**Kick-off: solar-electric cabin fishing boat**

Anglers who spend several days on lakes closed to petrol engines need a boat to live on, not just to fish from. We want a trailerable, solar-electric boat with a cabin for two and an open cockpit. We plan 30 a year, built to order. It is a middle-priced product, so cost matters, but not ahead of long life. Processes and suppliers are open.

**Load and size**
- Payload 650 kg, up to six people.
- Fits a storage bay 7 m by 2.3 m with the drive fitted, in any position.
- No more than 750 kg equipped.
- The hull draws no more than 350 mm with the full payload spread over the cockpit.
- It is beached on gravel, so the drive must lift above the lowest point of the hull.

**Living aboard**
- Two standard mattresses, 2,000 by 700 mm.
- At least 1.4 m of headroom along the middle of the level cabin floor.
- Two people sleep with everything shut.
- A way out at both ends of the cabin.

**Drive**
- 1,800 W at 24 V, for one hour at full power.
- 500 N of thrust ahead and 300 N astern at standstill; at least 5 km/h.
- A clear summer day refills the empty store.
- Some owners will fit a petrol outboard elsewhere: the transom must suit a long shaft (508 mm) and carry 150 kg.

**Safety**
- Swamped, the boat still floats with 200 kg of crew.
- Rain drains from the cockpit of an empty, unattended boat.
- A swimmer can climb back unaided to ISO 15085, with the lowest foothold at least 560 mm under water; the means of boarding carries 1,500 N.
- Any surface in the cockpit that invites a foot carries 1,000 N.

**Design reasoning**

**How little water it may need**

I start with draught, because it decides the hull. I allow 500 kg for hull and cabin and 130 kg for equipment, so the laden boat weighs 1,280 kg. Two 700 mm mattresses with a 430 mm aisle take 1,830 mm, and walls and gunwales bring the beam to 2,050 mm. A flat bottom 1.98 m wide and about 4.2 m long at the waterline then sinks 155 mm, plus 30 mm for the beaching runners. With all 650 kg spread over the cockpit the stern goes down to about 290 mm. A V-bottom of 12° would put its keel another 105 mm lower, near 395 mm, and miss the limit. So it is a punt: flat to x = 4,120 mm, then rising at 21.5° to the bow.

A moulded hull would need a large mould for 30 boats a year, and gravel wears it. I weld the hull from laser-cut 5052-H32 plate, 4 mm for the bottom and 3 mm for the sides. Five lines of V-extrusion with 4 mm tips take the wear. Ribs of 40 by 60 mm box stand every 400 mm. At 290 mm of water a rib carries 1.14 N/mm over 1,984 mm, which is 561 Nm, or 72 MPa on the bare 2.5 mm section. Wave slap comes on top, and must be worked out against the softer metal beside the welds.

Plates that go in late must not need fitting to a welded hull. The cockpit deck therefore ends 6 mm short of its side frames and of the bulkhead, and ledges and folded skins lap the gaps. Deck, skins, transom and bulkhead are welded into a tight pan that falls 2.5° aft to two scuppers with rubber flaps. A higher deck would drain under every load, but the sides stand only about 515 mm above it at the stern, and I keep that.

For flotation, sealed air tanks lose everything through one crack. I use foam blocks: 380 litres in the bottom, 235 in the sides and 35 under the cockpit.

**A roof that earns its place**

A tent would be lighter but cannot carry the panels. The store is two 12 V, 90 Ah lithium iron phosphate batteries in series, 2,304 Wh at their nominal 12.8 V each. Six flexible 100 W panels fit the roof, two along and three across. Five hours of full sun at 75% give 2,250 Wh, which is 54 Wh short. A clear midsummer day at middle latitudes brings the equivalent of six or more, and six give 2,700 Wh.

The cabin shell is one 5 mm moulding in glass-reinforced phenolic (bakelite), with a foam core and a thin liner under the panels. Windows, hatchway and aft opening are formed by loose sides of the mould. The mould is the largest tool in the project. Plastic and aluminium grow differently: at 10 µm/m·K apart, 3.3 m and 40 K give 1.3 mm. So the flange has 8 mm holes for M6 screws and sits on the 1.5 mm heads of its rivet nuts, with foam tape as the seal.

The cabin fills the beam, so there is no side deck. A hatch in the raked front, on two gas struts, gives the forward exit; a door opens aft. Two louvres in the door, 830 mm apart in height, let warm air leave high and fresh air enter low. The berths fold up against the walls, and their legs stand over ribs.

**The leg**

A fixed propeller of 260 mm under a flat bottom would add at least that much draught. It has to hang on the transom and lift. A fast motor in the head with bevel gears below needs oil and another set of seals. I put a 12 Nm, 1,400 rpm brushless motor in a pod and drive the propeller directly: 12 Nm × 147 rad/s = 1,760 W. By momentum theory, 500 N from a 260 mm disc takes 1,085 W, so the propeller may lose 38%.

Thrust goes into a 6003 bearing. With an equivalent load of about 700 N and a 6 kN rating it lasts some 630 million turns, or 7,500 hours. The shaft tube is 35 by 4 mm in 6061-T6. Fully lowered, the propeller lies 555 mm under the steering sleeve: 500 N makes 278 Nm, and 278 Nm / 2.72 cm³ = 102 MPa, against about 240 MPa yield. The groove that stops the tube turning lies in its side, where thrust bends it least.

The sleeve turns in two acetal bushes 195 mm apart. Ahead, the swivel rests on a thrust bar. Astern, a latch pin 80 mm from the tilt axis must hold it: 300 N × 0.77 m = 231 Nm, so 2,890 N. Its tip is a hollow aluminium pin, 10 mm with a 5 mm bore, at 49 MPa in shear. I estimate that it shears at 880 Nm on grounding, about when the tube starts to yield. The controller limits astern thrust to the 300 N that is asked, which stays well below that. But a blow on the skeg at 880 Nm puts 880 × 695 / 911 = 671 Nm, or 247 MPa, into the tube at the sleeve, so the tube may bend first: the tip needs a wider bore before release.

The tube slides 400 mm down from its parked height. Parked, the skeg is 60 mm above the runners, and the leg can rise 40 mm more. At the parked height the propeller is almost wholly out of the water with the boat empty, so this is a place for beaching, not for driving.

**Making thirty a year**

Plates are laser-cut and frames sawn from stock sections, so neither needs its own tool. Pod, caps and sleeve are turned. The steering head is sintered nylon, because a mould would not pay. Motor, controller, latches, hinges, deck hatches, pumps and ladder are bought.

One battery sits in each stern box. A 100 A main fuse and an isolator feed a keyed socket, and 16 mm² tails run unbroken through a slack loop, the head and the tube to the controller in the pod's nose. The lanyard switch cuts the controller's enable line. Two bilge pumps, at the transom and at the knuckle, are fused ahead of the isolator, so they work on an unattended boat. The solar leads leave through two roof caps.

The hull is welded first. Bottom foam, cabin floor and deck follow, then the side foam from above, and the gunwales close the sides. After painting come the fittings, berths and aft wall, then the finished cabin is lowered on. The outboard is built on the bench, clamped on and held by two M8 screws. The stern pump comes out through its deck hatch, the forward one through an opening in the cabin floor, and the batteries through the lids of the stern boxes.

**Check against the brief**

- Payload: carried on paper; stability with six aboard is to be tested.
- Bay: met, 6.23 m at the worst tilt with the leg lowered, and 2.05 m wide.
- Trailer: 2.05 m is within the 2.55 m that European roads allow; a winch eye at the bow isn't in the model yet.
- Mass: 630 kg estimated; to be weighed.
- Draught: about 290 mm by calculation with the payload spread over the cockpit; to be confirmed afloat. If all six crowd on to the stern boxes, it comes to about 360 mm.
- Drive above the hull's lowest point: met, 60 mm.
- Mattresses: met, two of 2,000 by 700 mm on 2,030 mm frames. Headroom: met, 1.57 m at the forward end of the level floor.
- Air for two sleepers: to be tested. Two exits: met, a doorway of 600 by 1,160 mm and a hatchway of about 1 m by 0.8 m.
- 1,800 W at 24 V for an hour: met by rating when new; 90 Ah / 81 A = 1.1 h. Aged below 81 Ah, the store misses the hour; whether it needs larger batteries is to be asked of the buyer.
- Thrust, speed and solar refill: to be tested.
- Transom: 508 mm met. 1,500 N acting 0.3 m aft gives 450 Nm, or 47 MPa in the 12 mm doubler at its 400 mm width; the welds are to be proof-loaded. The petrol motor's thrust and the shocks of road and waves have yet to be added to that sum.
- Swamped: 650 litres against an estimated 425 kg leaves 225 kg; to be tested.
- Draining when empty: met, the sills lie about 190 mm above the water. With all 650 kg in the cockpit they are about 25 mm under it; the flaps keep water out, but the deck does not drain.
- Reboarding: 573 mm against 560, if the empty boat floats as estimated. The margin is thin and needs a float test; if it falls short, the ladder's lower half must be longer. The 1,500 N on the ladder is to be proof-loaded.
- Footholds: to be tested. With 1,000 N spread over its 470 mm width, a stern-box lid sees about 75 MPa; its box top and the bought deck hatches need the same load test.
- Long life: only the thrust bearing is calculated; weld fatigue and corrosion remain to be assessed.
- Cost: not costed. The cabin mould weighs most at this volume.

design.py (build123d, millimetres) builds the pieces and their assembly, and ends with product, the parts list, where each made piece names the folder of its shop programs. Its other words: bodies: what moves as one, the first standing still; joins: how the copies of a body hold; joints: a tree, each at 0 in the pose drawn; stops: copies that meet at the end of a range; loops: pins that close a linkage; cables: drawn only; order: each copy with the way it comes from, and how far; show: about six seconds of the product at work; edge: stands at a table's edge; carries: the load of its use; yearly: how many are made in a year; spec: the ratings, loads, sizes and flows of such a product; drives: what moves each axis; tools: tool points with their payload; balances: it walks, flies, swims or balances. Part 1 of 6:

FILE: design.py
"""Solar-electric cabin fishing boat, 5.3 m: welded aluminium hull, GRP cabin, tiller outboard.

x points to the bow and y to port; the boat stands on its runners.
"""

from functools import cache
from math import asin, atan, cos, degrees, pi, radians, sin, tan
from typing import NamedTuple

from build123d import *


def sn(angle):
    return sin(radians(angle))


def cs(angle):
    return cos(radians(angle))


def tg(angle):
    return tan(radians(angle))


def level(z):
    return Plane.XY.offset(z)


def meet(one, other):
    """The point on the centre plane where two athwartship planes cross."""
    way = one.z_dir.cross(Vector(0, 1, 0))
    return one.origin + way * ((other.origin - one.origin).dot(other.z_dir) / way.dot(other.z_dir))


def swung(place, axis, angle):
    """Where a point goes when it turns about a hinge."""
    return axis.position + (place - axis.position).rotate(axis, angle)


def side_view(*planes):
    """The corners (x, z) of the outline that these planes bound, one after the other."""
    return [(p.X, p.Z) for p in map(meet, planes, planes[1:] + planes[:1])]


class Bar(NamedTuple):
    """A sawn length along X; each end is cut to (mitre, bevel) degrees."""
    section: dict
    length: float
    start: tuple = (0, 0)
    end: tuple = (0, 0)


def box(w, h, wall, r=None):
    return {"type": "box", "w": w, "h": h, "wall": wall, "r": r or wall + 1}


SIDES = (1, -1)  # port, starboard
FOOT = (Align.CENTER, Align.CENTER, Align.MIN)
HEAD = (Align.CENTER, Align.CENTER, Align.MAX)
CLEAR = {3: 3.4, 4: 4.5, 5: 5.5, 6: 6.6, 8: 9, 10: 10.5}  # clearance holes by screw size
PILOT = {2.9: 2.3, 4.2: 3.2, 4.8: 3.7}  # pilot holes of tapping screws

# ---------------------------------------------------------------- hull
LENGTH, BEAM, SIDE_H = 5300, 2050, 750
BOTTOM_T, SIDE_T, END_T = 4, 3, 4
SKIN_T, DECK_T, MAT_T, BEND_R = 2, 3, 2, 8  # the cockpit's walls and deck, which are welded tight
LINING_T, FLOOR_T = 1.5, 1.5  # the cabin's skins, the rod tunnel and the floor on its foam, which are bonded
GUN_W, GUN_H, GUN_R, OVERHANG = 100, 30, 4, 30
VEE_W, VEE_H, VEE_TIP = 64, 30, 4  # runners and rub strips; the runners' ends stay open and drain
GUN_T, VEE_T, VEE_TIP_T = 2.5, 3, 4  # the V is thickest where it wears
STRIP_BEVEL, STRIP_CAP_T = 45, 2  # the rub strips' ends are bevelled and closed
TRANSOM_RAKE, BOW_RAKE, X_KNUCKLE, BOW_H = 10, 21.5, 4120, 270
Z_BOTTOM = VEE_H
Z_SHEER = Z_BOTTOM + SIDE_H
Z_TOP = Z_SHEER - GUN_H
Z_INSIDE = Z_BOTTOM + BOTTOM_T
X_BOW = LENGTH - OVERHANG
Y_INSIDE = BEAM / 2 - OVERHANG - SIDE_T
Y_GUN = (BEAM - GUN_W) / 2
TRANSOM = Plane((OVERHANG + (Z_TOP - Z_BOTTOM) * tg(TRANSOM_RAKE), 0, Z_BOTTOM), (0, 1, 0), (cs(TRANSOM_RAKE), 0, sn(TRANSOM_RAKE)))
RAKE = Plane((X_KNUCKLE, 0, Z_BOTTOM), (cs(BOW_RAKE), 0, sn(BOW_RAKE)), (-sn(BOW_RAKE), 0, cs(BOW_RAKE)))
TRANSOM_IN, BOW_IN = TRANSOM.offset(END_T), Plane.YZ.offset(X_BOW - END_T)
RAKE_LENGTH = (meet(RAKE, BOW_IN) - RAKE.origin).length
RUNNER_PITCH, RUNNER_X, Z_STRIP, STRIP_X = 420, 200, 400, (130, 4680)
RUNNER_YS = [k * RUNNER_PITCH for k in range(-2, 3)]
TRANSOM_H, NOTCH_W, NOTCH_SLANT, CAP_T, CAP_W = 508, 490, 22, 3, 40  # 508: transom for a long-shaft outboard
Z_NOTCH = TRANSOM.from_local_coords((0, TRANSOM_H)).Z
Y_NOTCH_TOP = NOTCH_W / 2 + (Z_SHEER - GUN_H / 2 - Z_NOTCH) * tg(NOTCH_SLANT)
DOUBLER_T, PAD = 12, (300, 240, 25)  # with the transom they make a clamp face 41 thick
DOUBLER = [(200, 0), (330, -200), (330, -310), (200, -438)]  # its port half, from the notch down through the deck to the knees
PAD_SCREWS = [(u, -v) for u in (-120, 120) for v in (40, 200)]
SCUPPER, SCUPPER_Y = (70, 26), 380
FLAP, FLAP_BAR, FLAP_SCREWS = (100, 66, 3), (100, 18, 3), [(-30, 0), (30, 0)]  # a non-return flap outside each scupper
DRAIN_V, DRAIN_D, PLUG_D, PLUG_PITCH, PLUG_L = 30, 30, 20, 1.5, 20
CLEAT, CLEAT_PITCH, CLEAT_XS, CLEAT_Y, CLEAT_PAD_T = (140, 28, 5), 112, (170, 1760), 845, 1
BACKING, BACKING_L, PLUG_WELD_D = 20, 160, 12  # a solid bar in the gunwale behind each cleat

# folding ladder on the transom; let down, its last tread lies over 560 under water with the boat empty (ISO 15085)
LADDER_AXIS, LADDER_W, LADDER_TUBE_D, LADDER_OFFSET, LADDER_DOWN = (-30, -710, 50), 300, 25, 15, 180
LADDER_H, RUNG_Z, RUNG_PITCH, LADDER_FOOT_VS = 580, 40, 300, (200, 550)  # its feet lie where deck and box top back the transom
LADDER_PAD, LADDER_FLANGE, LADDER_SCREW_PITCH = (80, 50, 12), (70, 40, 3), 48

# frames and floors
RIB_W, RIB_H, RIB_T, CABIN_RIB_T = 40, 60, 2.5, 2  # the cabin's ribs have the floor as their upper flange
BEARER_H, FRAME_T, UPRIGHT_W, UPRIGHT_T, LIGHT_T = 40, 2, 60, 30, 1.5  # uprights and berth slats have the light wall
RIB_X, RIB_PITCH, RIB_COUNT, LIMBER_D, LIMBER_Y, VENT_D = 360, 400, 10, 16, 895, 6
RIB_XS = [RIB_X + k * RIB_PITCH for k in range(RIB_COUNT)]
BAY_XS = [x + RIB_PITCH / 2 for x in RIB_XS[:-1]]
COCKPIT_BAYS = 4
UPRIGHT_XS = RIB_XS[:COCKPIT_BAYS] + RIB_XS[COCKPIT_BAYS + 1:]  # the bulkhead stands for the fifth pair
X_BOW_UPRIGHT = 4785
Z_RIB = Z_INSIDE + RIB_H
Z_FLOOR = Z_RIB + FLOOR_T + MAT_T
SWING_IN = 15  # the floor goes in aslant, between bulkhead and bow plate
Y_UPRIGHT = Y_INSIDE - UPRIGHT_W
Y_SKIN, Y_LINING = Y_UPRIGHT - SKIN_T, Y_UPRIGHT - LINING_T  # the inner faces of cockpit and cabin
FIT_GAP = 6  # plates and bearers end so far short of the welded hull, and lap on to ribs, ledges and seats
Y_FLOOR, Y_DECK = Y_LINING - FIT_GAP, Y_UPRIGHT - FIT_GAP
LEDGE_W, LEDGE_T, SEAT_W, SEAT_T, SKIN_FOOT = 30, 4, 40, 4, 30  # the cockpit skins' feet lap on to the deck
FLOOR_RAKE = RAKE.offset(BOTTOM_T + RIB_H)
Z_DECK, DECK_SLOPE = 262, 2.5  # it still falls aft with two asleep in the bow
DECK = Plane(meet(TRANSOM_IN, level(Z_DECK)), (cs(DECK_SLOPE), 0, sn(DECK_SLOPE)), (-sn(DECK_SLOPE), 0, cs(DECK_SLOPE)))
DECK_TOP = DECK.offset(DECK_T)
KNEE_Y, KNEE_HOLE, KNEE_HOLE_AT, KNEE_HOSE_HOLE, TUNNEL_W, TUNNEL_MOUTH = 165, 70, (225, 185), 44, 260, (220, 120)
BOTTOM_FOAM, SIDE_FOAM, Z_FOAM_TOP, BOW_FOAM_X = (300, 1760), (350, 55, 590), 650, (4110, 4760)  # the bottom's blocks bear the floor out to the limbers
COCKPIT_FOAM, COCKPIT_FOAM_Y, COCKPIT_FOAM_BAYS = (300, 50, 580), 425, (0, 3)  # beside the rod tunnel
FOAM_SHIFT, SIDE_FOAM_SHIFT = 28, -4  # the foam keeps 100 from every seam that is welded after it goes in
BIN, BIN_Y, BIN_BAYS = (300, 400, 160), 420, (1, 2)
BIN_HATCH, PUMP_HATCH, PUMP_HATCH_X, OPENING_R = (310, 410), (260, 160), 132, 20  # cut-outs of the watertight hatches: along and across their hinges
HATCH_FLANGE, HATCH_SPIGOT, UPSTAND, DECK_LID_Z, DECK_LID_OPEN = 30, 10, 8, (11, 15), 105
HATCH_TAPE_T, SPIGOT_PLAY = 1, 1  # the plastic frames grow more than the deck
DECK_HINGE_Y, DECK_HINGE_Z, DOG_INSET = 18, 10, 22  # hinge and dog, from the cut-out's edges
BOX_L, BOX_H, BOX_Y_IN, BOX_R, BOX_TOP_T = 510, 312, 442, 3, 3  # stern boxes; transom and cockpit skin are two of their walls
BOX_W, BOX_Y = Y_SKIN - BOX_Y_IN, (Y_SKIN + BOX_Y_IN) / 2
LID_W, LID_T, LID_R, LID_RIM, LID_SEAL, LID_HINGE_X, LID_HINGE_Y = 470, 4, 6, 28, (12, 3), 85, 150  # their lids are steps
BOX_MOUTH_X, BOX_MOUTH_W, LID_LATCH_X, KEEPER = (LID_HINGE_X + 22, 485), 430, 445, (24, 40)
CABLE_HOLE, CABLE_HOLE_AT, SOCKET_AT = 40, (70, 560), (80, 250)  # through the deck in each box, and in the starboard box's wall
SUMP, SUMP_AT = (104, 420), (4038, 600)  # the cabin floor opens over the knuckle, where a boat that lies bow down gathers its water

# ---------------------------------------------------------------- cabin
X_CABIN, X_FRONT, CABIN_W = 1960, 5262, 1860
AFT_LEAN, SIDE_LEAN, FRONT_LEAN = 3, 7, 35.5
CAMBER, EDGE_R, COVE_R = 4000, 75, 12
GRP_T = 5
CROWN_AFT, CROWN_FORE = (2080, 1749), (4560, 1679)  # x and z
ROOF_FALL = degrees(atan((CROWN_AFT[1] - CROWN_FORE[1]) / (CROWN_FORE[0] - CROWN_AFT[0])))
FLANGE_W, FLANGE_X, FLANGE_SCREW_Y, FLANGE_PITCH = 2024, (1935, 5290), 985, 200
FLANGE_XS = [X_CABIN + 50 + k * FLANGE_PITCH for k in range(17)]
NUT_HEAD_D, BED_T, TAPE_T = 13, 1.5, 2  # the flange is screwed down on the rivet nuts' heads; the foam tape between them shears as the hull grows
TAPE_Y, BOW_TAPE_X, TAPE_HOLE = (932, 1010), (5258, 5288), 15
TAPE_TAB_W = 20  # a tab of each side tape runs inboard over the bulkhead's edge to the aft wall
Z_FLANGE = Z_SHEER + BED_T
AFT = Plane((X_CABIN, 0, Z_SHEER), (0, -1, 0), (-cs(AFT_LEAN), 0, sn(AFT_LEAN)))
FRONT = Plane((X_FRONT, 0, Z_SHEER), (0, 1, 0), (cs(FRONT_LEAN), 0, sn(FRONT_LEAN)))
FLANKS = [Plane((0, k * CABIN_W / 2, Z_SHEER), (1, 0, 0), (0, k * cs(SIDE_LEAN), sn(SIDE_LEAN))) for k in SIDES]
SIDE_PANES = [Plane(f.offset(-GRP_T / 2).origin, f.x_dir, f.z_dir * -k) for f, k in zip(FLANKS, SIDES)]
X_SEAM = (CROWN_AFT[0] + CROWN_FORE[0]) / 2
ROOF = Plane((X_SEAM, 0, (CROWN_AFT[1] + CROWN_FORE[1]) / 2), (cs(ROOF_FALL), 0, -sn(ROOF_FALL)), (sn(ROOF_FALL), 0, cs(ROOF_FALL)))
V_CROWN = (meet(AFT, ROOF) - AFT.origin).length
CORE, LINER_T, WALL_LAP = (2300, 1380, 15), 1, 42  # roof core, its inner skin and the aft wall's lap
WALL = AFT.offset(-GRP_T)
BULKHEAD, BULKHEAD_IN = WALL.offset(-GRP_T), WALL.offset(-GRP_T - SKIN_T)
DECK_L = (meet(DECK, BULKHEAD) - DECK.origin).length
V_BOTTOM = BULKHEAD_IN.to_local_coords(meet(BULKHEAD_IN, level(Z_INSIDE))).Y
V_SHEER, V_TOP = (BULKHEAD.to_local_coords(meet(BULKHEAD, level(z))).Y for z in (Z_SHEER, Z_TOP))  # the bulkhead bears the gunwales, and ends flush with them
V_WALL_FOOT, WALL_INSET = -422, EDGE_R + 2
WALL_SCREWS = [(k * u, v) for k in SIDES for u, v in ((420, -60), (800, -60), (420, -385), (800, -385))]
RIM_BOLTS = [(k * (CABIN_W / 2 - EDGE_R - WALL_LAP / 2 - v * tg(SIDE_LEAN)), v) for k in SIDES for v in (100, 420, 740)]
TEE_NUT_D, RIVET_NUT = 8, (9, 14)  # both M6
FLOAT_HOLE = 8  # for M6 in the laminate; the welded hull is drilled to match it
BULKHEAD_HOLES = [(780, -600), (-780, -600), (-850, -600)]  # under the deck: wires, then hose and lead of the fore pump

# glazing: the corners of each opening; the gasket laps it on both faces
PANE_T, GASKET_WEB, GASKET_LAP, GASKET_LIP, WINDOW_R = 4, 5, 9, 3, 50
SIDE_WINDOW = [(3645, 210), (4880, 210), (4590, 682), (3560, 704)]
HATCH_WINDOW = [(-496, 125), (496, 125), (476, 823), (-476, 823)]
AFT_WINDOW, AFT_WINDOW_U = [(-145, 260), (145, 260), (145, 700), (-145, 700)], 555
AIR_VENT_D, AIR_VENT_AT, LAMP_V, LAMP_HOLE = 76, (555, 130), 833, 8

# bow hatch, in the plane of the cabin's front
HATCH, HATCH_R, HATCH_H, HATCH_GAP, HATCH_EDGE_R = [(-622, 15), (622, 15), (570, 935), (-570, 935)], 55, 38, 3, 9
COAMING, COAMING_R, COAMING_H = [(-601, 65), (601, 65), (554, 890), (-554, 890)], 40, 25  # its middle line
COAMING_W, SEAL_W = 16, 10  # the draft leaves a land of 14 under the hollow seal, which is squeezed from 12 to 8
HATCH_OPEN, HINGE_U, HINGE_GAP = 80, 365, 7
HINGE_W, HINGE_LEAF, HINGE_T, KNUCKLE_R, HINGE_HOLE = 50, 44, 3, 5, (14, 30)
HINGE_S, HINGE_H = HATCH[2][1] + HINGE_GAP, HATCH_H + KNUCKLE_R
BAR_SCREW_S, BAR_SCREW_PITCH, BAR_SCREW_COUNT, HATCH_PULL_AT, HATCH_PULL_PITCH = 92, 250, 5, (535, 272), 32  # screw heads in the hatch's frame
HATCH_BAR, HATCH_PULL_H = (1040, 30, 5), 24  # inside, they hold a bar that carries the latches, and two pulls
LATCH_U, LATCH_PITCH, LEVER_L, LATCH_TURN, LATCH_LUG = 375, 44, 80, 90, (3, 8.8)  # a lug in the barrel ends the quarter turn
STRUT_U, STRUT_FOOT_S, STRUT_TIP_S, STUD_H, STUD_PITCH = 535, 322, 752, 20, 24  # gas struts
STRUT_FOOT_REACH, STRUT_TIP_REACH = 85, 26
STRUT_FOOT = Vector(0, STRUT_FOOT_S, -GRP_T - STUD_H)
STRUT_TIP = Vector(0, STRUT_TIP_S, HATCH_H - GRP_T - STUD_H)
STRUT_TIP_OPEN = swung(STRUT_TIP, Axis((0, HINGE_S, HINGE_H), (-1, 0, 0)), HATCH_OPEN)
STRUT_L = (STRUT_TIP - STRUT_FOOT).length
STRUT_STROKE = (STRUT_TIP_OPEN - STRUT_FOOT).length - STRUT_L
STRUT_TUBE_L, STRUT_GLAND, STRUT_SPARE = 270, 10, 2  # shut, the struts lie just past dead centre

# aft door, in the plane of the aft wall
DOOR_W, DOOR_H, DOOR_V, JAMB, JAMB_T = 600, 1160, 200, 25, 3
STILE_W, STILE_D, DOOR_PANEL_T, DOOR_OPEN, DOOR_HINGE_V = 40, 30, 3, 140, 430
LEAF_W, LEAF_H = DOOR_W + 2 * JAMB - STILE_W, DOOR_H + 2 * JAMB - STILE_W  # between the bars' middles
DOOR_HINGE_U, LOCK_U, LOCK_D = -DOOR_W / 2 - JAMB - HINGE_GAP, 262, 21
DOORWAY = (DOOR_W + 2 * JAMB_T + 1, DOOR_H + 2 * JAMB_T + 1)
BUFFER_D, BUFFER_FOOT, BUFFER_REACH, STRIKE_T = 30, 70, 520, 3
PULL_AT, PULL_PITCH, PULL_H = (220, DOOR_V + 220), 128, 40
DRIP_H = (9, 1.5)  # a wedge on the bottom rail sheds the rain that runs down the panel
DOOR_VENT, DOOR_VENT_R, DOOR_VENT_VS = (400, 100), 6, (-150, 680)  # air comes in low, above the motor notch, and leaves high
LOUVRE_GAP, LOUVRE_PITCH, LOUVRE_COUNT = 9, 16, 5

# solar roof
PANEL_L, PANEL_W, PANEL_T, PANEL_GAP, PANEL_CORNER, BOND_T = 1230, 496, 2, 6, 22, 0.2
CELL_L, CELL_W, CELL_T, CELL_GAP, CELL_CORNER, CELL_MARGIN, CELLS = 113, 152, 0.6, 4, 9, 46, (10, 3)
PANEL_STEP = degrees((PANEL_W + PANEL_GAP) / CAMBER)
ARRAY_H, JUNCTION, X_JUNCTION = PANEL_T + BOND_T, (22, 70, 8), 27
CAP_D, CAP_H, CAP_STEM, CAP_HOLE, CLIP = 110, 26, 21.9, 22, (84, 36, 3)

# ---------------------------------------------------------------- furniture
BERTH_L, BERTH_W, MATTRESS_T, BERTH_FRAME_L = 2000, 700, 80, 2030
RAIL, RAIL_T, SLAT_W, SLAT_H, SLAT_COUNT = 40, 3, 50, 20, 18  # foam bridges the gaps
BERTH_AXIS, BERTH_BACK, BERTH_UP = (3760, 855, 510), 60, 90
BERTH_LEG_XS = (BERTH_AXIS[0] - (BERTH_FRAME_L - RAIL) / 2, RIB_XS[-2])  # each leg stands over a rib; a third, short one stands square on the rake
FERRULE_H, FERRULE_WALL, FERRULE_SOLE = 28, 3, 6
EAR_W, EAR_T, BERTH_LATCH_R, BERTH_STOP_R, WASHER_T = 60, 6, 72, 45, 2
BRACKET_T, BRACKET_H, WALL_PAD = 12, 180, (70, 200, 4)
BERTH_STOP_AT = (-BERTH_STOP_R, EAR_W / 2 + 6.5)  # the head of an ISO 4762 M8 meets the ear
X_BRACKET = BERTH_FRAME_L / 2 + EAR_T + WASHER_T
TABLE_W, TABLE_L, TABLE_T, TABLE_RIM, TABLE_END, TABLE_UP = 400, 520, 15, (3, 22), 8, 90
TABLE_X, TABLE_Z, TABLE_STAND, TABLE_ARM_X, TABLE_DROP = 2400, 680, 22, 130, 12
TABLE_SCREW_ZS, TABLE_WALL_SCREWS = (-50, -160), [(-20, 45), (20, 45)]
PLUNGER_D, PLUNGER_PITCH, PLUNGER_PIN, PLUNGER_STROKE = 16, 1.5, 10, 12
LATCH_HOLE_D = PLUNGER_PIN + 1  # the play takes up what a welded frame strays

# ---------------------------------------------------------------- electrics and bilge
BATTERY, BATTERY_AT, POLE_X, STRAP_W, STRAP_Y = (306, 170, 210), (300, 770), 125, 40, 110
FUSE_AT, FUSE_PITCH, ISOLATOR_AT, ISOLATOR_PITCH = (300, 540), 110, (300, 200), 76
UNIT_PLACES, UNIT_PITCH = [(2160, 500), (2560, 400), (2560, 600), (2160, 680)], 190  # regulator, converter, fuse panel, solar breaker
SOCKET, SOCKET_PITCH, MOTOR_PLUG = (64, 44, 30), 80, (46, 22, 64)
PUMP_AT, PUMP_D, PUMP_H, FLOAT_AT = (262, -35), 90, 115, (262, -105)
FORE_PUMP_AT, FORE_FLOAT_AT, Y_HOSE = (SUMP_AT[0], 560), (SUMP_AT[0], 452), 880
HOSE_BORE, HOSE_D, HOSE_R, Z_NOZZLE, OUTLET_YS, OUTLET_V = 28, 34, 42, 70, (480, 620), 400  # the outlets are 230 over the laden waterline
G1_D, G1_PITCH, OUTLET_FLANGE, OUTLET_NUT = 33.25, 2.309, (52, 4), (41, 10)  # ISO 228 G1; the back nut across flats, and its height
OUTLET_WASHER_T, OUTLET_SEAT = 2, 1.6  # the rubber washer under the flange, free and squeezed

# ---------------------------------------------------------------- outboard
# It thrusts 500 N ahead at the bollard and 400 N at 6 km/h; the controller limits it to 300 N astern.
# clamp bracket: X through the transom, Y up its face, from the top of its outer face
CLAMP = Plane(TRANSOM.from_local_coords((0, TRANSOM_H)), TRANSOM.z_dir, (0, -1, 0))
TILT_AXIS = CLAMP.from_local_coords((-6, 42))
SWIVEL = Plane(TILT_AXIS, (1, 0, 0), (0, -1, 0))
CHEEK_T, SWIVEL_W, PIVOT_D, PIVOT_HOLE, TILT_UP = BRACKET_T, 64, 10, 10.2, 75
TILT_PLAY, STOP_SPIGOT = 1, (12, 10)  # the stop bars' shoulders keep the cheeks apart while their ends are plug-welded
CHEEK_GAP = SWIVEL_W + 2 * WASHER_T + TILT_PLAY
FORK_W = CHEEK_GAP + 2 * CHEEK_T
JAW_X, JAW_W, JAW_V, CHEEK_FOOT_V = 77, 40, -94, -190
CLAMP_BAR, CLAMP_SCREW_Y, CLAMP_SCREW_V, CLAMP_PAD_H = (160, 40, 15), 62, -70, 10  # the screws press the beam against the jaws
FOOT_BAR_V = CHEEK_FOOT_V + CLAMP_BAR[1] / 2  # two M8 screws through this bar keep the bracket from rolling off the transom
FOOT_SCREWS = [(k * CLAMP_SCREW_Y, FOOT_BAR_V) for k in SIDES]
CHEEK = [(0, 0), (JAW_X, 0), (JAW_X, JAW_V), (JAW_X + JAW_W, JAW_V), (JAW_X + JAW_W, 26), (44, 92), (4, 92), (-108, 72), (-108, -72), (-36, CHEEK_FOOT_V),
         (-CLAMP_BAR[2], CHEEK_FOOT_V), (-CLAMP_BAR[2], CHEEK_FOOT_V + CLAMP_BAR[1]), (0, CHEEK_FOOT_V + CLAMP_BAR[1])]
STOP_BAR_D, STEER_OFFSET, SWIVEL_TOP, SWIVEL_FOOT, SWIVEL_BACK, SWIVEL_CHIN, SWIVEL_LOBE = 16, 110, 20, -200, -148, -72, -96
THRUST_BAR_AT = Vector(SWIVEL_CHIN + STOP_BAR_D / 2, -110)
TILT_BAR_AT = Vector(-30, SWIVEL_TOP + STOP_BAR_D / 2).rotate(Axis.Z, -TILT_UP)
LATCH_R, LATCH_HOLE_DEPTH, Z_FRICTION, KNOB_D = 80, 11, -30, 10
LATCH_HOLES = [Vector(-LATCH_R, 0).rotate(Axis.Z, turn) for turn in (0, TILT_UP)]  # one holds the leg down astern, one holds it up
TILT_HOLE_DS = (10.5, 12)  # the second is wider, so that the pin drops in before the housing meets its stop bar
SHEAR_BORE, SHEAR_STUD = (5, 14), (6, 10)  # the latch's hollow tip has no notch; it holds 230 Nm astern, and shears at 880 Nm on grounding
LATCH_NOSE = 1.8  # its body is screwed so far through the cheek, and bears the tip right up to the housing
# steering, from the top of the swivel housing
STEER = Location(TILT_AXIS + Vector(-STEER_OFFSET, 0, SWIVEL_TOP))
STEER_LOCK, STEER_PIN_R, STEER_PIN_D, STEER_PIN_L, STEER_PIN_DEPTH = 60, 36, 8, 20, 12
PIN_FIT = 0.02  # holes of pressed dowels are reamed so much under size
SWIVEL_H = SWIVEL_TOP - SWIVEL_FOOT
BUSH_D, BUSH_L, BUSH_FLANGE, BUSH_T = 50, 25, 58, 3
SLEEVE_D, SLEEVE_FLANGE, SLEEVE_FLANGE_T, HUB_D, HUB_H, SLOT_W = 44, 90, 5, 60, 40, 9.6
RING_D, RING_H, COLLAR_D, COLLAR_H, Z_DEPTH_SCREW = 60, 12, 55, 24, 26
SLEEVE_L = SWIVEL_H + 2 * BUSH_T + RING_H + 0.2
TUBE_D, TUBE_T, TUBE_PLAY, DEPTH_DROP = 35, 4, 0.5, 400
KEYWAY, KEY_SCREW_ZS, KEY_SCREW_L, DOG_POINT = (5.8, 2), (14, 30), 16, (5.5, 4)  # two dog points in the hub run in a groove of the shaft
X_STEER, Z_SLEEVE = STEER.position.X, STEER.position.Z + BUSH_T
# pod: Z runs aft from the housing's front face, X points up
Z_PROP, POD_NECK_Z = 200, 44
POD = Plane((X_STEER + POD_NECK_Z, 0, Z_PROP), (0, 0, 1), (-1, 0, 0))
POD_D, POD_L, NOSE_L, NOSE_BORE, END_CAP_L, SPIGOT_L = 110, 240, 75, 90, 22, 22
WEB_Z, BEARING, SEAL = (64, 78), (17, 35, 10), (17, 30, 7)  # bearing 6003; lip seal to DIN 3760
JOURNAL, BEARING_SEAT = BEARING[0] + 0.01, BEARING[1] + 0.02  # m5 and G7: the rotor goes in by hand, and the front ring is set in retaining compound
WAVE_H, SEAL_TRACK = 1, SEAL[0] - 0.1  # the aft bearing floats on a wave washer, and slips over the track of the seals
STATOR_D, STATOR_Z, WINDING_L, ROTOR_D, ROTOR_SEAT, KEY = 100, (100, 200), 12, 56, 20, (6, 6, 40)
CORD_D, GROOVE_W, GROOVE_DEPTH, GROOVE_Z, POD_SCREW_Z, POD_SCREW_L = 2.5, 3.4, 2, 16, 7, 16
POD_SCREW_R, POD_SINK_D = POD_D / 2 - 0.2, 9.4
POD_SCREW_TURNS, WIRE_WAY = (0, 120, 240), (-33, 20)
RELIEF, RELIEF_Z = 2, (10, 13)  # the mouths are so much wider: the O-rings pass the screw holes untouched, and are squeezed by the cone behind them
CONTROLLER_D, CONTROLLER_L = 58, 56
NECK_D, NECK_SEAT, NECK_H, NECK_SOCKET = 48, 49, 66, 50
SKEG, SKEG_T = [(0, 80), (0, 225), (-85, 235), (-85, 175)], 6
PROP_D, PROP_PITCH, PROP_Z, PROP_HUB_L, PROP_SEAT, PROP_THREAD_L, DRIVE_PIN = 260, 150, 266, 42, 12, 20, (4, 28)
DEPTH_LIFT = Z_SLEEVE - SLEEVE_L - (Z_PROP + NECK_SEAT + NECK_H)
# head: on the steering axis, at the height of the tiller
Z_TILLER = 1250
HELM = Location((X_STEER, 0, Z_TILLER))
HEAD_ROWS = [(-156, 14, 8), (-146, 28, 16), (-120, 43, 25), (-70, 54, 31), (-10, 56, 33), (45, 49, 31), (90, 34, 27), (122, 24, 24)]  # x, half width, half height
HEAD_T, HEAD_PARTING, HEAD_NECK_D, HEAD_NECK_Z, TUBE_TOP, HEAD_BOLT_ZS, HEAD_BOLT_HOLE = 3, 3, 52, -110, -34, (-72, -96), 6.2
HEAD_END, HEAD_END_T = 96, 6  # cover and room end here; the nose beyond is solid
HEAD_RIM = [(-146, 24), (-120, 40), (-70, 51.5), (-10, 53.5), (45, 46.5), (HEAD_END - 2, 29)]  # the port half of the gasket's outline
RIM_W, RIM_H, HEAD_GASKET_T, HEAD_GASKET_SEAT = 6, 6, 2, 1.5  # the lip round the seat limits the squeeze to a quarter
SPINE = ((-28, -6), (64, HEAD_PARTING))  # from each x forward, the base is solid up to that height
WEEP_X, WEEP_D = -36, 4  # lets condensation out at the lowest point
GLAND_D, GLAND_PITCH, GLAND_L, GLAND_DEPTH, GLAND_X, GLAND_Z = 20, 1.5, 15, 19, 54, -42
TUBE_SEAL_Z, TUBE_SEAL_H, TUBE_SEAL_SQUEEZE = -130, 15, 1
LEAD_D, TAIL_D, LEAD_Y = 11, 8, 17  # 25 mm2 aboard and 16 mm2 in the outboard
TUBE_LEADS = [(3, 8, TAIL_D), (3, -8, TAIL_D), (-6.5, 6.5, 5), (-6.5, -6.5, 3)]  # x, y and diameter of each lead in the shaft
COVER_SCREWS = [(x, k * y) for x, y in ((-128, 22), (-70, 38), (10, 39), (78, 22)) for k in SIDES]
BOARD, BOARD_AT, BOARD_SCREWS = (80, 44, 1.6), (-76, 0, -8), [(x, k * 18) for x in (-36, 36) for k in SIDES]
PLUG_H, PLUGS = 6, {"supply": (27, -14), "signal": (27, 0), "throttle": (27, 14), "stop": (10, -14)}
STOP_SWITCH_X, STOP_SWITCH_Z = -56, (-38, -28)
# tiller: it folds up about a bolt in the nose, and only its grip turns
NOSE_X, NOSE_H, NOSE_R, TILLER_D, TILLER_T, TILLER_PLAY = (HEAD_END, 158), 46, 14, 28, 2, 0.4
TILLER_PIVOT_X, TILLER_X, TILLER_UP, TILLER_POCKET_R = 126, (116, 486), 60, 18
THROTTLE_WIRE_Z, WIRE_SEAL = -8, (3, 7, 8)  # the lead lies where the tube's mouth is open both down and folded up
X_WIRE_SEAL = TILLER_PIVOT_X - TILLER_POCKET_R - WIRE_SEAL[2]
WIRE_RISE, WIRE_RISE_D, TILLER_BUSH = 8, 5, (21, 26, 1.5, 5.5)  # the passage behind the seal; the bush's bore, flange and length
GRIP_X, GRIP_D, GRIP_COLLAR_L, GRIP_SLEEVE_D, THROTTLE_LUG, THROTTLE_TURN = (280, 500), 38, 70, 31, (360, 5, 18), 75

# ---------------------------------------------------------------- sawn lengths
VEE_FOOT = VEE_T / sn(45)
VEE_HALF = [(VEE_TIP / 2, -VEE_H), (VEE_W / 2, 0), (VEE_W / 2 - VEE_FOOT, 0), (VEE_TIP / 2 + VEE_TIP_T - VEE_FOOT, VEE_TIP_T - VEE_H)]
VEE = {"type": "polygon", "outline": [*VEE_HALF, *[(-u, v) for u, v in reversed(VEE_HALF)]]}
GUNWALE, JAMB_ANGLE = box(GUN_W, GUN_H, GUN_T, GUN_R), {"type": "angle", "w": JAMB, "h": JAMB, "wall": JAMB_T}
MITRED = ((-45, 0), (45, 0))  # the long edge lies on +Y
RIB, CABIN_RIB = (Bar(box(RIB_W, RIB_H, wall), 2 * Y_INSIDE) for wall in (RIB_T, CABIN_RIB_T))
BEARER = Bar(box(BEARER_H, BEARER_H, FRAME_T), 2 * Y_DECK)
BEARER_SEAT = Bar({"type": "angle", "w": SEAT_W, "h": SEAT_W, "wall": SEAT_T}, UPRIGHT_T)
LEDGE = Bar({"type": "rect", "w": LEDGE_W, "h": LEDGE_T, "r": 0}, 2 * Y_UPRIGHT)
V_LEDGE = BULKHEAD.to_local_coords(meet(BULKHEAD, DECK.offset(-LEDGE_T))).Y
CORNER_STRIP = Bar(LEDGE.section, round(-V_LEDGE) - GUN_H - 2)
CLEAT_BACKING = Bar({"type": "rect", "w": BACKING, "h": BACKING, "r": 0}, BACKING_L)
UPRIGHT = Bar(box(UPRIGHT_W, UPRIGHT_T, LIGHT_T), Z_TOP - Z_RIB)
Z_BOW_UPRIGHT = meet(RAKE.offset(BOTTOM_T), Plane.YZ.offset(X_BOW_UPRIGHT)).Z
BOW_UPRIGHT = Bar(UPRIGHT.section, Z_TOP - Z_BOW_UPRIGHT, (0, BOW_RAKE))
RUNNER = Bar(VEE, X_KNUCKLE - RUNNER_X, end=(0, -BOW_RAKE / 2))
BOW_RUNNER = Bar(VEE, round(RAKE_LENGTH) - 30, (0, BOW_RAKE / 2))
RUB_STRIP = Bar(VEE, STRIP_X[1] - STRIP_X[0], (0, -STRIP_BEVEL), (0, STRIP_BEVEL))
SIDE_GUNWALE = Bar(GUNWALE, LENGTH - GUN_W, *MITRED)
BOW_GUNWALE = Bar(GUNWALE, BEAM - GUN_W, *MITRED)
STERN_GUNWALES = {k: Bar(GUNWALE, Y_GUN - Y_NOTCH_TOP, (0, NOTCH_SLANT), (k * 45, 0)) for k in SIDES}
DOOR_JAMB, DOOR_SILL = Bar(JAMB_ANGLE, DOOR_H, *MITRED), Bar(JAMB_ANGLE, DOOR_W, *MITRED)
DOOR_STILE, DOOR_RAIL = (Bar(box(STILE_W, STILE_D, FRAME_T), length, *MITRED) for length in (LEAF_H, LEAF_W))
DOOR_DRIP = Bar({"type": "polygon", "outline": [(0, 0), (DRIP_H[0], 0), (DRIP_H[1], STILE_D), (0, STILE_D)]}, LEAF_W - STILE_W - 2)
LATCH_BAR = Bar({"type": "rect", "w": HATCH_BAR[1], "h": HATCH_BAR[2], "r": 0}, HATCH_BAR[0])
BERTH_RAIL = Bar(box(RAIL, RAIL, RAIL_T), BERTH_FRAME_L)
BERTH_SLAT = Bar(box(SLAT_W, SLAT_H, LIGHT_T), BERTH_W - 2 * RAIL)
Z_LEG_TOP, BOW_LEG_SOLE = BERTH_AXIS[2] - MATTRESS_T - RAIL, FLOOR_RAKE.from_local_coords((RIB_PITCH, 0, FLOOR_T))
BERTH_LEG = Bar(BERTH_RAIL.section, Z_LEG_TOP - Z_FLOOR - FERRULE_SOLE)
BOW_LEG = Bar(BERTH_RAIL.section, (Z_LEG_TOP - BOW_LEG_SOLE.Z) / cs(BOW_RAKE) - FERRULE_SOLE, end=(0, -BOW_RAKE))
CHOCK = Bar(JAMB_ANGLE, BATTERY[1] - 20)
RIM_FLAT = {"type": "rect", "w": TABLE_RIM[0], "h": TABLE_RIM[1], "r": 0}
LONG_RIM, SHORT_RIM = (Bar(RIM_FLAT, length + TABLE_RIM[0], *MITRED) for length in (TABLE_L, TABLE_W))
CLAMP_BEAM = Bar({"type": "rect", "w": CLAMP_BAR[1], "h": CLAMP_BAR[2], "r": 0}, CLAMP_BAR[0])
Z_TUBE = Z_PROP + NECK_SEAT + NECK_H - NECK_SOCKET
SHAFT_TUBE = Bar({"type": "tube", "d": TUBE_D, "wall": TUBE_T}, Z_TILLER + TUBE_TOP - Z_TUBE)
TILLER_TUBE = Bar({"type": "tube", "d": TILLER_D, "wall": TILLER_T}, TILLER_X[1] - TILLER_X[0])
BOW_FOAM_H = Z_FOAM_TOP - meet(FLOOR_RAKE.offset(FLOOR_T), Plane.YZ.offset(sum(BOW_FOAM_X) / 2)).Z
FOAM_BLOCKS = {name: Bar({"type": "rect", "w": w, "h": h, "r": 0}, length, end=(mitre, 0)) for name, w, h, length, mitre in (
    ("bottom", BOTTOM_FOAM[0], RIB_H, BOTTOM_FOAM[1], 0), ("side", *SIDE_FOAM, 0), ("cockpit", *COCKPIT_FOAM, 0),
    ("bow", BOW_FOAM_X[1] - BOW_FOAM_X[0], SIDE_FOAM[1], BOW_FOAM_H, BOW_RAKE))}

# ---------------------------------------------------------------- turned outlines: (diameter, z, chamfer), outside and inside, z rising
Z_CAP, Z_SEAT = POD_L - SPIGOT_L, BEARING[2] + WAVE_H - SPIGOT_L
SHAFT_Z = (WEB_Z[1] - BEARING[2], PROP_Z + PROP_HUB_L + PROP_THREAD_L - 2)
DRAIN_BOSS = ([(40, -8, 1), (40, 0), (DRAIN_D, 0), (DRAIN_D, 14, 0.5)], [(PLUG_D, -8), (PLUG_D, 14)])
BUSH = ([(BUSH_D + 0.09, -BUSH_L, 1), (BUSH_D + 0.09, 0), (BUSH_FLANGE, 0), (BUSH_FLANGE, BUSH_T, 0.5)],
        [(SLEEVE_D + 0.3, -BUSH_L, 0.5), (SLEEVE_D + 0.3, BUSH_T, 0.5)])
SLEEVE = ([(SLEEVE_D, -SLEEVE_L, 1), (SLEEVE_D, 0), (SLEEVE_FLANGE, 0, 0.5), (SLEEVE_FLANGE, SLEEVE_FLANGE_T, 0.5), (HUB_D, SLEEVE_FLANGE_T),
           (HUB_D, HUB_H, 1)],
          [(TUBE_D + TUBE_PLAY, -SLEEVE_L, 1), (TUBE_D + TUBE_PLAY, HUB_H, 1)])
SLEEVE_RING = ([(RING_D, 0, 0.5), (RING_D, RING_H, 0.5)], [(SLEEVE_D + 0.1, 0, 0.5), (SLEEVE_D + 0.1, RING_H, 0.5)])
DEPTH_COLLAR = ([(COLLAR_D, 0, 1), (COLLAR_D, COLLAR_H, 1)], [(TUBE_D + TUBE_PLAY, 0, 1), (TUBE_D + TUBE_PLAY, COLLAR_H, 1)])
NECK = ([(NECK_D, 0, 0.5), (NECK_D, 16), (TUBE_D + 8, NECK_H)],
        [(TUBE_D - 2 * TUBE_T, 0, 0.5), (TUBE_D - 2 * TUBE_T, NECK_H - NECK_SOCKET), (TUBE_D + TUBE_PLAY, NECK_H - NECK_SOCKET),
         (TUBE_D + TUBE_PLAY, NECK_H, 0.5)])
POD_HOUSING = ([(POD_D, 0, 0.5), (POD_D, POD_L, 0.5)],
               [(NOSE_BORE + RELIEF, 0, 0.5), (NOSE_BORE + RELIEF, RELIEF_Z[0]), (NOSE_BORE, RELIEF_Z[1]), (NOSE_BORE, SPIGOT_L + 2),
                (NOSE_BORE - 2, SPIGOT_L + 2), (NOSE_BORE - 2, WEB_Z[0]), (31, WEB_Z[0]), (31, SHAFT_Z[0]),
                (BEARING_SEAT, SHAFT_Z[0]), (BEARING_SEAT, WEB_Z[1], 0.5), (STATOR_D - 4, WEB_Z[1]), (STATOR_D - 4, STATOR_Z[0]), (STATOR_D, STATOR_Z[0]),
                (STATOR_D, POD_L - RELIEF_Z[1]), (STATOR_D + RELIEF, POD_L - RELIEF_Z[0]), (STATOR_D + RELIEF, POD_L, 0.5)])
SHOULDER = RELIEF - 0.2  # the spigots fill the mouths, but only their ends locate them
NOSE_TIP_R = 22
OGIVE_R = ((POD_D / 2) ** 2 + (NOSE_L - NOSE_TIP_R) ** 2 - NOSE_TIP_R ** 2) / (POD_D - 2 * NOSE_TIP_R)  # it runs smoothly into tip and housing
OGIVE_CENTRE = Vector(POD_D / 2 - OGIVE_R, 0)
NOSE_SHOULDER = OGIVE_CENTRE + (Vector(0, NOSE_TIP_R - NOSE_L) - OGIVE_CENTRE).normalized() * OGIVE_R
NOSE_CONE = ([(POD_D, 0), (NOSE_BORE + SHOULDER, 0), (NOSE_BORE + SHOULDER, RELIEF_Z[0]), (NOSE_BORE - 0.06, RELIEF_Z[1] - 0.5), (NOSE_BORE - 0.06, SPIGOT_L, 1)],
             [(0, SPIGOT_L - CONTROLLER_L), (CONTROLLER_D + 0.1, SPIGOT_L - CONTROLLER_L), (CONTROLLER_D + 0.1, SPIGOT_L, 1)])
END_CAP = ([(STATOR_D - 0.06, -SPIGOT_L, 1), (STATOR_D - 0.06, 0.5 - RELIEF_Z[1]), (STATOR_D + SHOULDER, -RELIEF_Z[0]), (STATOR_D + SHOULDER, 0),
            (POD_D, 0, 0.5), (POD_D, 5), (66, END_CAP_L)],
           [(BEARING_SEAT, -SPIGOT_L, 0.5), (BEARING_SEAT, Z_SEAT), (31, Z_SEAT), (31, Z_SEAT + 2), (22, Z_SEAT + 2),
            (22, END_CAP_L - 2 * SEAL[2] - 1), (SEAL[1], END_CAP_L - 2 * SEAL[2] - 1), (SEAL[1], END_CAP_L, 1)])
PROP_SHAFT = ([(JOURNAL, SHAFT_Z[0], 0.5), (JOURNAL, WEB_Z[1]), (22, WEB_Z[1]), (22, STATOR_Z[0]), (ROTOR_SEAT - 0.04, STATOR_Z[0]),
               (ROTOR_SEAT - 0.04, Z_CAP, 0.5),
               (JOURNAL, Z_CAP), (JOURNAL, Z_CAP + BEARING[2]), (SEAL_TRACK, Z_CAP + BEARING[2] + 2), (SEAL_TRACK, PROP_Z, 1), (PROP_SEAT - 0.05, PROP_Z),
               (PROP_SEAT - 0.05, SHAFT_Z[1] - PROP_THREAD_L, 0.5), (10, SHAFT_Z[1] - PROP_THREAD_L), (10, SHAFT_Z[1], 1)], [])
KEY_Z, DRIVE_PIN_Z = sum(STATOR_Z) / 2, PROP_Z + 6
STOP_BAR = ([(STOP_SPIGOT[0], -CHEEK_GAP / 2 - STOP_SPIGOT[1], 0.5), (STOP_SPIGOT[0], -CHEEK_GAP / 2), (STOP_BAR_D, -CHEEK_GAP / 2),
             (STOP_BAR_D, CHEEK_GAP / 2), (STOP_SPIGOT[0], CHEEK_GAP / 2), (STOP_SPIGOT[0], CHEEK_GAP / 2 + STOP_SPIGOT[1], 0.5)], [])
Z_TIP = -BRACKET_T - PLUNGER_STROKE  # from a plunger's lock nut
SHEAR_TIP = ([(PLUNGER_PIN, Z_TIP, 1), (PLUNGER_PIN, 0), (SHEAR_STUD[0], 0), (SHEAR_STUD[0], SHEAR_STUD[1], 0.6)], [])


# ================================================================ sketches that several pieces use
def at(origin, x=(1, 0, 0), z=(0, 0, 1)):
    return Plane(origin, x, z).location


def rounded(corners, radius, grow=0):
    """An outline with round corners, grown all round."""
    with BuildSketch() as outline:
        Polygon(*corners, align=None)
        if grow:
            offset(amount=grow, kind=Kind.INTERSECTION)
        fillet(outline.vertices(), radius + grow)
    return outline.sketch


def folded(points, thickness, radius):
    """The edge of a bent sheet: its outside runs through the points and turns left."""
    with BuildSketch() as edge:
        with BuildLine():
            FilletPolyline(*points, radius=radius + thickness)
            offset(amount=thickness, side=Side.LEFT)
        make_face()
    return edge.sketch


def profile(section):
    with BuildSketch() as shape:
        match section["type"]:
            case "box":
                RectangleRounded(section["w"], section["h"], section["r"])
                offset(amount=-section["wall"], mode=Mode.SUBTRACT)
            case "rect":
                Rectangle(section["w"], section["h"])
            case "angle":
                Rectangle(section["w"], section["wall"], align=Align.MIN)
                Rectangle(section["wall"], section["h"], align=Align.MIN)
            case "polygon":
                Polygon(*section["outline"], align=None)
            case _:
                Circle(section["d"] / 2)
                if "wall" in section:
                    Circle(section["d"] / 2 - section["wall"], mode=Mode.SUBTRACT)
    return shape.sketch


def sawn(bar):
    with BuildPart() as stock:
        extrude(Plane.YZ.offset(-bar.length) * profile(bar.section), 3 * bar.length, dir=(1, 0, 0))
        for x, (mitre, bevel), keep in ((0, bar.start, Keep.TOP), (bar.length, bar.end, Keep.BOTTOM)):
            split(bisect_by=Plane((x, 0, 0), z_dir=(1, -tg(mitre), -tg(bevel))), keep=keep)
    return stock.part


def half_section(outside, inside=()):
    """Half of a turned piece, from (diameter, z, chamfer) along its outside and its bore."""
    corners = [*outside, *reversed(inside or [(0, outside[0][1]), (0, outside[-1][1])])]
    with BuildSketch(Plane.XZ) as half:
        Polygon(*[(d / 2, z) for d, z, *_ in corners], align=None)
        for d, z, size in (c for c in corners if len(c) == 3):
            chamfer(half.vertices().sort_by_distance((d / 2, z, 0))[0], size)
    return half.sketch


def arch(inset, foot):
    """The cabin's section in the aft wall's plane, drawn in by inset, down to the height foot."""
    half = CABIN_W / 2 - inset
    top = half - V_CROWN * tg(SIDE_LEAN)
    with BuildSketch() as outline:
        Polygon((-half, foot), (half, foot), (half, 0), (top, V_CROWN), (-top, V_CROWN), (-half, 0), align=None)
        with Locations((0, V_CROWN - CAMBER)):
            Circle(CAMBER - inset, mode=Mode.INTERSECT)
        fillet([v for v in outline.vertices() if v.Y > V_CROWN / 2], COAMING_R)
    return outline.sketch


def cambered(width, lift, thickness):
    """A strip that lies lift above the roof, seen along the boat."""
    radius, turn = CAMBER + lift, degrees(width / CAMBER)
    with BuildSketch(Plane.YZ) as strip:
        with BuildLine():
            under, over = (CenterArc((0, -CAMBER), r, 90 - turn / 2, turn) for r in (radius, radius + thickness))
            Line(under @ 0, over @ 0)
            Line(under @ 1, over @ 1)
        make_face()
    return strip.sketch


def on_roof(x, turn, lift=0):
    """A place on the roof, x from the middle seam and turn degrees toward port."""
    return ROOF.location * Pos(x, 0, -CAMBER) * Rot(X=-turn) * Pos(Z=CAMBER + lift)

def on_deck(x):
    """The distance along the deck of the station x."""
    return (x - DECK.origin.X) / cs(DECK_SLOPE)


def pair(u, v):
    return [(k * u, v) for k in SIDES]


BIN_PLACES = [(on_deck(BAY_XS[bay]), k * BIN_Y) for bay in BIN_BAYS for k in SIDES]
DECK_HATCHES = ([(BIN_HATCH, Pos(x, y) * Rot(Z=0 if y > 0 else 180)) for x, y in BIN_PLACES]
                + [(PUMP_HATCH, Pos(PUMP_HATCH_X, 0) * Rot(Z=-90))])  # the bins' lids open outboard, the pump's forward
HOSE_FEET = [Vector(PUMP_AT[0], y, Z_NOZZLE) for y in OUTLET_YS]
HOSE_HOLES = [(DECK.to_local_coords(foot).X, foot.Y) for foot in HOSE_FEET]
SCUPPER_V = TRANSOM_IN.to_local_coords(meet(TRANSOM_IN, DECK_TOP)).Y + SCUPPER[1] / 2
FLAPS = [Pos(u, v) for u, v in pair(SCUPPER_Y, SCUPPER_V + SCUPPER[1] / 2 + FLAP_BAR[1] + 1)]
STRAP_SCREWS = [(BATTERY_AT[0], k * BATTERY_AT[1] + j * STRAP_Y) for k in SIDES for j in SIDES]
FUSE_SCREWS = [(FUSE_AT[0] + j * FUSE_PITCH / 2, k * FUSE_AT[1]) for k in SIDES for j in SIDES]
UNIT_SCREWS = [(x + k * UNIT_PITCH / 2, z) for x, z in UNIT_PLACES for k in SIDES]
TABLE_SKIN_SCREWS = [(TABLE_X + k * TABLE_ARM_X + x, TABLE_Z + z) for k in SIDES for x, z in TABLE_WALL_SCREWS]
TABLE_SCREWS = [(k * TABLE_ARM_X, z) for k in SIDES for z in TABLE_SCREW_ZS]
HINGE_FOOT_HOLES, HINGE_LEAF_HOLES = pair(*HINGE_HOLE), pair(HINGE_HOLE[0], -HINGE_HOLE[1])
HATCH_HINGES = [Pos(k * HINGE_U, HINGE_S) for k in SIDES]
DOOR_HINGES = [Pos(DOOR_HINGE_U, DOOR_V + k * DOOR_HINGE_V) * Rot(Z=90) for k in SIDES]
HATCH_LATCHES = [at((k * LATCH_U, BAR_SCREW_S, HATCH_H - GRP_T - HATCH_BAR[2]), z=(0, 0, -1)) for k in SIDES]
HATCH_PULLS = [at((u, s, HATCH_H - GRP_T), z=(0, 0, -1)) for u, s in pair(*HATCH_PULL_AT)]
BAR_SCREWS = [((k - (BAR_SCREW_COUNT - 1) / 2) * BAR_SCREW_PITCH, BAR_SCREW_S) for k in range(BAR_SCREW_COUNT)]
DOOR_LOCK = at((LOCK_U, DOOR_V, HATCH_H - STILE_D - DOOR_PANEL_T), (0, 1, 0), (0, 0, -1))
PULL_SCREWS = [(PULL_AT[0], PULL_AT[1] + k * PULL_PITCH / 2) for k in SIDES]
LID_CRANK = LID_SEAL[1] + LID_T
LID_HINGES = [Pos(LID_HINGE_X, k * LID_HINGE_Y) * Rot(Z=90) for k in SIDES]
LID_LATCH = at((LID_LATCH_X, 0, LID_SEAL[1]), (0, 1, 0), (0, 0, -1))
STRUT_FEET = [at((k * STRUT_U, STRUT_FOOT_S, -GRP_T), (k, 0, 0), (0, 0, -1)) for k in SIDES]
STRUT_TIPS = [at((k * STRUT_U, STRUT_TIP_S, HATCH_H - GRP_T), (-k, 0, 0), (0, 0, -1)) for k in SIDES]


def holes_of(places, holes):
    """Where the holes of fittings at these places fall on the face that carries them."""
    return [tuple((place * Pos(*hole)).position)[:2] for place in places for hole in holes]


LATCH_HOLE_PAIR = pair(LATCH_PITCH / 2, 0)
FRONT_HINGE_SCREWS = holes_of(HATCH_HINGES, HINGE_FOOT_HOLES)
FRONT_STRUT_SCREWS = holes_of(STRUT_FEET, [(STRUT_FOOT_REACH, k * STUD_PITCH / 2) for k in SIDES])
HATCH_HINGE_SCREWS = holes_of(HATCH_HINGES, HINGE_LEAF_HOLES)
HATCH_FITTING_SCREWS = (BAR_SCREWS + holes_of(HATCH_PULLS, [(0, k * HATCH_PULL_PITCH / 2) for k in SIDES])
                        + holes_of(STRUT_TIPS, [(STRUT_TIP_REACH, k * STUD_PITCH / 2) for k in SIDES]))
HATCH_LATCH_SCREWS, LADDER_HOLES = holes_of(HATCH_LATCHES, LATCH_HOLE_PAIR), pair(LADDER_SCREW_PITCH / 2, 0)
LADDER_PADS = [TRANSOM.location * at((LADDER_AXIS[1] + k * LADDER_W / 2, v, 0), z=(0, 0, -1)) for k in SIDES for v in LADDER_FOOT_VS]
WALL_HINGE_SCREWS, STILE_SCREWS = holes_of(DOOR_HINGES, HINGE_FOOT_HOLES), holes_of(DOOR_HINGES, HINGE_LEAF_HOLES)
LOCK_SCREWS = holes_of([DOOR_LOCK], LATCH_HOLE_PAIR)
BOX_TOP_SCREWS, LID_HINGE_SCREWS = holes_of(LID_HINGES, HINGE_FOOT_HOLES), holes_of(LID_HINGES, HINGE_LEAF_HOLES)
LID_LATCH_SCREWS, SCUPPER_SCREWS = holes_of([LID_LATCH], LATCH_HOLE_PAIR), holes_of(FLAPS, FLAP_SCREWS)
STILE_HOLES = [(v - DOOR_V + LEAF_H / 2, -u - LEAF_W / 2) for u, v in STILE_SCREWS]
CAP_PLACES = [on_roof(0, k * PANEL_STEP / 2) for k in SIDES]
BOW_CLEAT_XS, SIDE_CLEAT_XS = [Y_GUN + k * CLEAT_Y for k in SIDES], [x - GUN_W / 2 for x in CLEAT_XS]  # along their gunwales
CORE_HOLE_D = 60


def flange_holes(side):
    """For the rivet nuts of the cabin's flange, in the top of a side gunwale."""
    return [(x - GUN_W / 2, side * (FLANGE_SCREW_Y - Y_GUN), GUN_H / 2) for x in FLANGE_XS]


def cleat_holes(middles):
    return [x + k * CLEAT_PITCH / 2 for x in middles for k in SIDES]


# ================================================================ hull
BOTTOM_LINE = [(TRANSOM_IN.origin.X, 0), (X_KNUCKLE, 0), (X_KNUCKLE + RAKE_LENGTH * cs(BOW_RAKE), RAKE_LENGTH * sn(BOW_RAKE))]
FLOOR_EDGES = (BULKHEAD_IN.offset(-FIT_GAP), level(Z_RIB), FLOOR_RAKE, BOW_IN.offset(-FIT_GAP))
FLOOR_LINE = [(x, z - Z_RIB) for x, z in side_view(*FLOOR_EDGES)[:3]]


def make_bottom():
    with BuildPart() as bottom:
        extrude(Plane.XZ * folded(BOTTOM_LINE, BOTTOM_T, BEND_R), Y_INSIDE, both=True)
    return bottom.part


def make_side():
    with BuildPart() as side:
        with BuildSketch():
            Polygon(*side_view(TRANSOM, level(Z_BOTTOM), RAKE, Plane.YZ.offset(X_BOW), level(Z_TOP)), align=None)
        extrude(amount=SIDE_T)
    return side.part


def make_bow_plate():
    with BuildPart() as plate:
        Box(2 * Y_INSIDE, BOW_H, END_T, align=FOOT)
    return plate.part


def make_transom():
    top = TRANSOM_IN.to_local_coords(meet(TRANSOM_IN, level(Z_TOP))).Y
    foot, mouth = (NOTCH_W / 2 + (TRANSOM_IN.from_local_coords((0, v)).Z - Z_NOTCH) * tg(NOTCH_SLANT) for v in (TRANSOM_H, top))
    with BuildPart() as transom:
        with BuildSketch():
            Rectangle(2 * Y_INSIDE, top, align=(Align.CENTER, Align.MIN))
            Polygon((-foot, TRANSOM_H), (foot, TRANSOM_H), (mouth, top), (-mouth, top), align=None, mode=Mode.SUBTRACT)
            with Locations(pair(SCUPPER_Y, SCUPPER_V)):
                SlotOverall(*SCUPPER, mode=Mode.SUBTRACT)
        extrude(amount=END_T)
        with Locations((0, DRAIN_V)):
            Hole(DRAIN_D / 2 + 0.15)
        with Locations([(y, OUTLET_V) for y in OUTLET_YS]):
            Hole(HOSE_D / 2 + 0.15)
        with Locations(SCUPPER_SCREWS):
            Hole(CLEAR[5] / 2)
        with Locations([(u, TRANSOM_H + v) for u, v in FOOT_SCREWS]):
            Hole(CLEAR[8] / 2)
    return transom.part


def scupper_plate(size):
    """Hangs from its two screws."""
    with BuildPart() as plate:
        with BuildSketch(), Locations((0, FLAP_BAR[1] / 2)):
            RectangleRounded(*size[:2], 6, align=(Align.CENTER, Align.MAX))
        extrude(amount=size[2])
        with Locations(FLAP_SCREWS):
            Hole(CLEAR[5] / 2)
    return plate.part


def make_scupper_flap():
    """Water on deck lifts it; water outside presses it on the transom."""
    return scupper_plate(FLAP)


def make_flap_bar():
    return scupper_plate(FLAP_BAR)


def make_ladder_pad():
    """Welded on all round, so that no screw goes through the transom."""
    with BuildPart() as pad:
        with BuildSketch():
            RectangleRounded(*LADDER_PAD[:2], 10)
        extrude(amount=LADDER_PAD[2])
        with Locations(LADDER_HOLES):
            Hole(3)  # M6
    return pad.part


def make_notch_cap():
    """Edges the motor notch and closes the end of the stern gunwale."""
    foot, neck, top = ((z - Z_NOTCH) / cs(NOTCH_SLANT) for z in (Z_NOTCH + 1, Z_TOP, Z_SHEER - 1.2))
    x_foot = meet(TRANSOM, level(Z_NOTCH)).X
    with BuildPart() as cap:
        with BuildSketch():
            Polygon((x_foot, foot), (x_foot + CAP_W, foot), (OVERHANG + CAP_W, neck), (GUN_W, neck), (GUN_W, top), (0, top), (0, neck), (OVERHANG, neck),
                    align=None)
        extrude(amount=CAP_T)
    return cap.part


def make_doubler():
    with BuildPart() as doubler:
        with BuildSketch():
            Polygon(*[(-u, v) for u, v in DOUBLER], *reversed(DOUBLER), align=None)
        extrude(amount=DOUBLER_T)
        with Locations(PAD_SCREWS):
            Hole(3)  # M6
        with Locations(FOOT_SCREWS):
            Hole(4)  # M8
    return doubler.part


def make_clamp_pad():
    with BuildPart() as pad:
        with BuildSketch():
            RectangleRounded(*PAD[:2], 10, align=(Align.CENTER, Align.MAX))
        extrude(amount=PAD[2])
        with Locations(PAD_SCREWS):
            Hole(CLEAR[6] / 2)
    return pad.part


DOUBLER_FACE = TRANSOM_IN.offset(DOUBLER_T)


def make_knee():
    """The gap under the doubler is its limber."""
    with BuildPart() as knee:
        with BuildSketch():
            Polygon(*side_view(DOUBLER_FACE, level(Z_INSIDE), Plane.YZ.offset(RIB_X - RIB_W / 2), DECK), align=None)
        extrude(amount=END_T)
        for place, d in ((KNEE_HOLE_AT, KNEE_HOLE), ((PUMP_AT[0], Z_NOZZLE), KNEE_HOSE_HOLE)):
            with Locations(place):
                Hole(d / 2)
    return knee.part


LIMBERS = [(Y_INSIDE + k * LIMBER_Y, 0, LIMBER_D / 2 + 4 - RIB_H / 2) for k in SIDES]


def with_limbers(bar):
    with BuildPart() as rib:
        add(sawn(bar))
        with Locations([at(p, z=(0, 1, 0)) for p in LIMBERS]):
            Hole(LIMBER_D / 2)
    return rib.part


def make_rib():
    return with_limbers(RIB)


def make_cabin_rib():
    return with_limbers(CABIN_RIB)


def vented(bar):
    """A closed box with a vent for the welder."""
    with BuildPart() as tube:
        add(sawn(bar))
        with Locations((bar.length / 2, 0, bar.section["h"] / 2)):
            Hole(VENT_D / 2, 2 * bar.section["wall"])
    return tube.part


def make_upright():
    return vented(UPRIGHT)


def make_bow_upright():
    return vented(BOW_UPRIGHT)


def make_deck_bearer():
    return sawn(BEARER)


def make_bearer_seat():
    return sawn(BEARER_SEAT)


def make_ledge():
    return sawn(LEDGE)


def make_corner_strip():
    """Stands on the bulkhead and laps the end of a cockpit skin."""
    return sawn(CORNER_STRIP)


def make_runner():
    return sawn(RUNNER)


def make_bow_runner():
    return sawn(BOW_RUNNER)


def make_rub_strip():
    return sawn(RUB_STRIP)


def make_strip_cap():
    """Lies on a rub strip's bevel; the rim that it leaves takes the weld."""
    with BuildPart() as cap:
        with BuildSketch():
            Trapezoid(VEE_W - STRIP_CAP_T, VEE_H / sn(STRIP_BEVEL) - STRIP_CAP_T, degrees(atan(2 * VEE_H / sn(STRIP_BEVEL) / (VEE_W - VEE_TIP))),
                      align=(Align.CENTER, Align.MIN))
        extrude(amount=STRIP_CAP_T)
    return cap.part
